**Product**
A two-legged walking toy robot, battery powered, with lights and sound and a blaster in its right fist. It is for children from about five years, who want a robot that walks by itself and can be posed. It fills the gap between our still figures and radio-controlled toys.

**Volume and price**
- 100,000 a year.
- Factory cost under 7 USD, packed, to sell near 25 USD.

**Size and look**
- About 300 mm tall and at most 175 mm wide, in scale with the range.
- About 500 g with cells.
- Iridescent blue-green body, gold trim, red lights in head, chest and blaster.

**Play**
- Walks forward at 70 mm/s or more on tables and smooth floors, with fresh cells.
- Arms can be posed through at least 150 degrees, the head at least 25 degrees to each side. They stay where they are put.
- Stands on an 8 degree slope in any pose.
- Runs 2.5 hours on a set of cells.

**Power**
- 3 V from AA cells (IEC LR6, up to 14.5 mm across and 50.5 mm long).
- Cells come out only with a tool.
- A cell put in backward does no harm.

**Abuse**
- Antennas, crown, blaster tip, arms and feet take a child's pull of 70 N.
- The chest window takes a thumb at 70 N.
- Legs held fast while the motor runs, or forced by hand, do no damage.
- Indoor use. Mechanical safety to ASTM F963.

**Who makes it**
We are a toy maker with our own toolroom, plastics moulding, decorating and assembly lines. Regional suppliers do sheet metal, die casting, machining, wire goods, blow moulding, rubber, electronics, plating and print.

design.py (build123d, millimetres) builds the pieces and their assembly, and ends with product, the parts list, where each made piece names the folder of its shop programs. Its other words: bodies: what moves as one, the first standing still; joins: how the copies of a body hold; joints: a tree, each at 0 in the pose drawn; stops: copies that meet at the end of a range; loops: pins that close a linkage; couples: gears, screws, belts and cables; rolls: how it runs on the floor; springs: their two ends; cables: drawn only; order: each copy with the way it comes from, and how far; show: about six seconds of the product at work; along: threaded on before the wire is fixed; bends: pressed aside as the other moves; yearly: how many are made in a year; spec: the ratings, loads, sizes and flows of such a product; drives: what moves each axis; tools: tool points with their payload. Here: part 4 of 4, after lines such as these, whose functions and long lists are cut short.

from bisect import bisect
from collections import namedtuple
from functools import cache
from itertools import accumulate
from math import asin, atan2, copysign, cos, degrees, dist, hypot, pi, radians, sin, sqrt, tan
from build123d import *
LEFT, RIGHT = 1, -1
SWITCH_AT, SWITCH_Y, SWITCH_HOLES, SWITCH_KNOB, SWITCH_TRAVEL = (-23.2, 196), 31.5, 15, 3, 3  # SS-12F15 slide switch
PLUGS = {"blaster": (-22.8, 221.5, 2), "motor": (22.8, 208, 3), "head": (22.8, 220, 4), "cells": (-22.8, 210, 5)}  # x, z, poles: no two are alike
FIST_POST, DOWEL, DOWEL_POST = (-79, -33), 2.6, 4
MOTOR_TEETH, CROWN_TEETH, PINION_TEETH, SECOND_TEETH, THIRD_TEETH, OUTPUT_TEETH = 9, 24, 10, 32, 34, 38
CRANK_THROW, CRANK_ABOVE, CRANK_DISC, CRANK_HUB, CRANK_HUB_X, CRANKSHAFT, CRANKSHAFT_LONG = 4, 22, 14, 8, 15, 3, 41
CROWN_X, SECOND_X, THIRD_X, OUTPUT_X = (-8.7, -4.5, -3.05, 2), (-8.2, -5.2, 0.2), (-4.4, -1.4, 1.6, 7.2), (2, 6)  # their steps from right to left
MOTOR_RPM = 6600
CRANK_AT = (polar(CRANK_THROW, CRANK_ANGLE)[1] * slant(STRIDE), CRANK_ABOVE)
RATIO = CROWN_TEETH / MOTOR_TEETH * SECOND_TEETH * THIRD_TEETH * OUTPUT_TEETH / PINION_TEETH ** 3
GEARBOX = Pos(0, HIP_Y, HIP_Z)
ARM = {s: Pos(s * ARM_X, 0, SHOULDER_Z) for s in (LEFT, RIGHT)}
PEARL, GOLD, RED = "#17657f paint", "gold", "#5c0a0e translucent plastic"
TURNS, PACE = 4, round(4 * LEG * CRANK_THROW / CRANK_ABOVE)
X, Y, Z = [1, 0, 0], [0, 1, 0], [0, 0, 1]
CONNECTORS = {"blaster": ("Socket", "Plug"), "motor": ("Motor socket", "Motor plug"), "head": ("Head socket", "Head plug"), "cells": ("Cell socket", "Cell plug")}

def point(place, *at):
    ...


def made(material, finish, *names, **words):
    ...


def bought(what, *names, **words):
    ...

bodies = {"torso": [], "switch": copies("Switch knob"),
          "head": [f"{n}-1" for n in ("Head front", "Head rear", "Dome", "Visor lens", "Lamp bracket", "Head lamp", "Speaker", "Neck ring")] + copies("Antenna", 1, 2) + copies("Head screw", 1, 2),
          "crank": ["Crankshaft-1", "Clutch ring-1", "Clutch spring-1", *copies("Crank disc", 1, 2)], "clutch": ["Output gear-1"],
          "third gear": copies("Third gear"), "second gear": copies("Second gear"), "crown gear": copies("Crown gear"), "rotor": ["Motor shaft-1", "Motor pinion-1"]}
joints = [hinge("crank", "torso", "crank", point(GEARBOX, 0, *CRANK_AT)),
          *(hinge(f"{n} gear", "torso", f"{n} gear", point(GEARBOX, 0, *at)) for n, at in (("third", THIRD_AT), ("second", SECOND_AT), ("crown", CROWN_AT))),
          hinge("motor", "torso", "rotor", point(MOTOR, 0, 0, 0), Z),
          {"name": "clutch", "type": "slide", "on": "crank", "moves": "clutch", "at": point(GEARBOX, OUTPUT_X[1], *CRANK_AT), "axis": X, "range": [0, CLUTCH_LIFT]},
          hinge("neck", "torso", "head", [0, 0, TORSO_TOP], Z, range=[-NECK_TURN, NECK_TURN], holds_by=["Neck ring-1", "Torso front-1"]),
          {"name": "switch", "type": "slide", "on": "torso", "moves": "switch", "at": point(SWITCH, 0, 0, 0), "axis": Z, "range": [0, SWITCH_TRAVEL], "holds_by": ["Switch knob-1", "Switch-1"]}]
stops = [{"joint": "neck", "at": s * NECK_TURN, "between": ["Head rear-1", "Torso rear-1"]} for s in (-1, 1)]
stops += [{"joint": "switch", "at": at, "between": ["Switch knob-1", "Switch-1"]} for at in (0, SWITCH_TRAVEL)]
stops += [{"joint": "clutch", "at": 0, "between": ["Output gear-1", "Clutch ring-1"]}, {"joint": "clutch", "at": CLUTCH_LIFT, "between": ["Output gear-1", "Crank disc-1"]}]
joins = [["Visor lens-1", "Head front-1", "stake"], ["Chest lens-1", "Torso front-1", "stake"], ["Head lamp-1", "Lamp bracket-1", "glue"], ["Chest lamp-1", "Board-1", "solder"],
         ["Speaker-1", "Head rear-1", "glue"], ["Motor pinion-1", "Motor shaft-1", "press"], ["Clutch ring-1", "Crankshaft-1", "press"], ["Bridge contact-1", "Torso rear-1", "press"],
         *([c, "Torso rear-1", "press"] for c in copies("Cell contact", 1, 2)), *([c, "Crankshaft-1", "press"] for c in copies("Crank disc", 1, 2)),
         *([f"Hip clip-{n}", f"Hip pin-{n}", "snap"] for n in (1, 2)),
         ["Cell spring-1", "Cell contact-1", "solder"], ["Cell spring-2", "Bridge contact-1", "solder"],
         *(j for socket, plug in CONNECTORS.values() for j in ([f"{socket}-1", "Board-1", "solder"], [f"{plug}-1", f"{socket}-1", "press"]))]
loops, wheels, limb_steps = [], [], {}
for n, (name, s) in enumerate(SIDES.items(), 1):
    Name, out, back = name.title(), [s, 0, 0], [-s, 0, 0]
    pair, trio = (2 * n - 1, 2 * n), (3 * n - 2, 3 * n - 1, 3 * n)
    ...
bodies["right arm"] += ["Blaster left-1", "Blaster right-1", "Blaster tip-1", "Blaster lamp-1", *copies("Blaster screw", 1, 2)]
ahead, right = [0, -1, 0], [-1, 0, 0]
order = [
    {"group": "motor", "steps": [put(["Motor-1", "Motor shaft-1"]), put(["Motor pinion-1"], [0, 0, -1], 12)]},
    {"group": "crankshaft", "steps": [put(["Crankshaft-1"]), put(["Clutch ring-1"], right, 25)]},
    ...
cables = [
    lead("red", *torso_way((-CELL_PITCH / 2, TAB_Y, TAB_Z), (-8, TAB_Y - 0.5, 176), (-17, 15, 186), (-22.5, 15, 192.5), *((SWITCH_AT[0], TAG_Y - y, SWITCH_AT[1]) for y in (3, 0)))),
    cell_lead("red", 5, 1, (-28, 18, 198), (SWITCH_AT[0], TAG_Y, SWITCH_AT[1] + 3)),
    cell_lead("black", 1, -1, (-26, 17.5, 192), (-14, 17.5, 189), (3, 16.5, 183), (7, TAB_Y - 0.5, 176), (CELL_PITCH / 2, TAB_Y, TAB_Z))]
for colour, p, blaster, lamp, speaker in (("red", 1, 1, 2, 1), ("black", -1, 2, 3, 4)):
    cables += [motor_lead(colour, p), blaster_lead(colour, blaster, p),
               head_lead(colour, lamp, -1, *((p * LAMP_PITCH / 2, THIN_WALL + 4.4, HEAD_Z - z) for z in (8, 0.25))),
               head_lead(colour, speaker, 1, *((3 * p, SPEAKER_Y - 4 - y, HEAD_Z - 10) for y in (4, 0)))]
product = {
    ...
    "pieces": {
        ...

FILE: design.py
        **made("ABS", GOLD, "Dome", "Antenna", "Belt front", "Belt rear", "Shoulder cap", "Forearm cap", "Blaster left", "Blaster right", "Foot cover"),
        **made("PS", RED, "Visor lens", "Chest lens"),
        **made("PC", "#c8102e translucent plastic", "Blaster tip"),
        **made("ABS", "black plastic", "Sole", "Lamp bracket"),
        **made("PA6-GF30", "black plastic", "Leg lever", "Right leg lever", "Levelling bar"),
        **made("ABS", "#d8d2b8 plastic", "Gearbox left", "Gearbox right"),
        **made("acetal (POM)", "white plastic", "Motor pinion", "Second gear", "Output gear", "Crank disc", "Shoulder hub", "Hub retainer", "Roller", "Ratchet wheel"),
        **made("PA6", "#e6dca0 plastic", "Crown gear", "Third gear", "Clutch ring"),
        **made("TPE", "black rubber", "Tyre"),
        **made("cold-heading steel C10C", "zinc steel", "Crankshaft", "Gear shaft", "Roller axle", "Ankle pin", "Heel pin"),
        **made("bolt steel 23MnB4", "zinc steel", "Hip pin"),
        **made("spring steel", "steel", "Clutch spring"),
        **made("spring steel", "nickel", "Cell spring"),
        **made("stainless spring steel 301", "stainless steel", "Pawl", flexible=True),
        **made("steel DC01", "nickel", "Cell contact", "Bridge contact"),
        **made("FR4", "green plastic", "Board"),
        **bought("TAPPING 2.2x5", "Switch screw", "Pawl screw"),
        **bought("TAPPING 2.6x8", *(f"{n} screw" for n in ("Torso", "Belt", "Door", "Board", "Gearbox", "Mounting", "Shin", "Foot", "Arm", "Blaster"))),
        **bought("TAPPING 2.6x10", "Head screw", "Hub screw"),
        **bought("TAPPING 2.6x20", "Lever screw"),
        **bought("retaining washer 2.6 x 5 x 0.4", "Door washer", material="PA6", finish="black plastic", grams=0.01),
        **bought("DIN6799 4", "Hip clip"),
        **bought("ORING 22x1.5", "Neck ring"),
        **bought("ORING 16x1.5", "Shoulder ring"),
        **bought("CELL AA", "Cell", grams=23),
        **bought("LED 5", "Chest lamp", "Head lamp", "Blaster lamp", finish="#e02020 plastic"),
        **bought("brushed DC motor, 130 size, 3 V 0.45 A, knurled shaft", "Motor", material="steel", finish="zinc steel", grams=16),
        **bought("brushed DC motor, 130 size, 3 V 0.45 A, knurled shaft", "Motor shaft", material="steel", finish="steel", grams=0.8),
        **bought("speaker 29 mm, 8 ohm 0.25 W", "Speaker", material="steel", finish="black plastic", grams=6),
        **bought("slide switch SS-12F15, 1 A", "Switch", material="steel", finish="zinc steel", grams=1),
        **bought("slide switch SS-12F15, 1 A", "Switch knob", material="PA6", finish="black plastic", grams=0.2),
        **{socket: {"bought": f"JST PH socket B{PLUGS[name][2]}B-PH-K, 2 A", "material": "PA6", "finish": "white plastic", "grams": round(0.075 * PLUGS[name][2], 2)} for name, (socket, _) in CONNECTORS.items()},
        **{plug: {"bought": f"JST PH plug PHR-{PLUGS[name][2]}, 2 A", "material": "PA6", "finish": "white plastic", "grams": round(0.05 * PLUGS[name][2], 2)} for name, (_, plug) in CONNECTORS.items()},
    },
    "bodies": bodies,
    "joins": joins,
    "joints": joints,
    "stops": stops,
    "loops": loops,
    "couples": [
        {"follows": "third gear", "drive": "crank", "ratio": -OUTPUT_TEETH / PINION_TEETH, "between": ["Third gear-1", "Output gear-1"]},
        {"follows": "second gear", "drive": "third gear", "ratio": -THIRD_TEETH / PINION_TEETH, "between": ["Second gear-1", "Third gear-1"]},
        {"follows": "crown gear", "drive": "second gear", "ratio": -SECOND_TEETH / PINION_TEETH, "between": ["Crown gear-1", "Second gear-1"]},
        {"follows": "motor", "drive": "crown gear", "ratio": CROWN_TEETH / MOTOR_TEETH, "between": ["Motor pinion-1", "Crown gear-1"]}],
    "springs": [{"copy": "Clutch spring-1", "from": ["clutch", point(GEARBOX, OUTPUT_X[1], *CRANK_AT)], "to": ["crank", point(GEARBOX, CRANK_HUB_X, *CRANK_AT)]}],
    "rolls": {"along": ahead, "wheels": wheels},
    "bends": [[f"Pawl-{n}", f"Ratchet wheel-{n}"] for n in (1, 2, 3, 4)],
    # 0.8 N mm at the motor and 60% through the greased gears; the clutch limits the peak. The crank's journals run at 60 rpm.
    "drives": [{"joint": "crank", "by": ["Motor-1", "Motor shaft-1"], "rated": 0.05, "peak": 0.08, "speed": round(6 * MOTOR_RPM / RATIO)}],
    # The fist carries only the blaster.
    "tools": [{"on": "Right arm outer-1", "at": point(ARM[RIGHT], 0, *FIST_POST), "payload_kg": 0.02}],
    # One rail: two AA cells in series, 3 V and 0.7 A at most, reach the board's plug "cells" through the slide switch, and pass its resettable fuse.
    # The bay's guards leave a reversed cell without contact. Plug "motor": 0.45 A, from the board's MOSFET.
    # Plug "head": the 8 ohm speaker, from the voice chip's transistor, and the head's lamp. That lamp, the one on plug "blaster"
    # and the chest lamp on the board take 10 mA each, flashed by the chip. There is no brake, encoder or sensor.
    "cables": cables,
    "order": order,
    "show": [{"move": {"right arm": -30, "left arm": -100, "neck": -25}, "seconds": 1.2}, {"move": {"left arm": 0, "neck": 0}, "seconds": 0.9},
             {"move": {"switch": SWITCH_TRAVEL}, "seconds": 0.3}, {"light": True, "seconds": 0.2},
             {"move": {"crank": 360 * TURNS, "roll": TURNS * PACE}, "seconds": round(60 * TURNS * RATIO / MOTOR_RPM, 1), "steady": True}],
    "spec": {"grams": 500,
             "volts": 3, "run_hours": 2.5, "size": [175, None, 300],
             "work": [{"drive": "crank", "by": "motor", "out": "left hip", "travel": 20, "newtons": 100, "rated": 50}],
             # A child's pull on the small pieces, on an arm and on a foot, and a thumb on the chest window
             "loads": [{"on": copy, "newtons": 70, "way": way} for copy, way in (("Antenna-1", X), ("Dome-1", Z), ("Blaster tip-1", ahead),
                                                                                  ("Shoulder hub-1", X), ("Foot cover-1", X), ("Chest lens-1", Y))]},
}
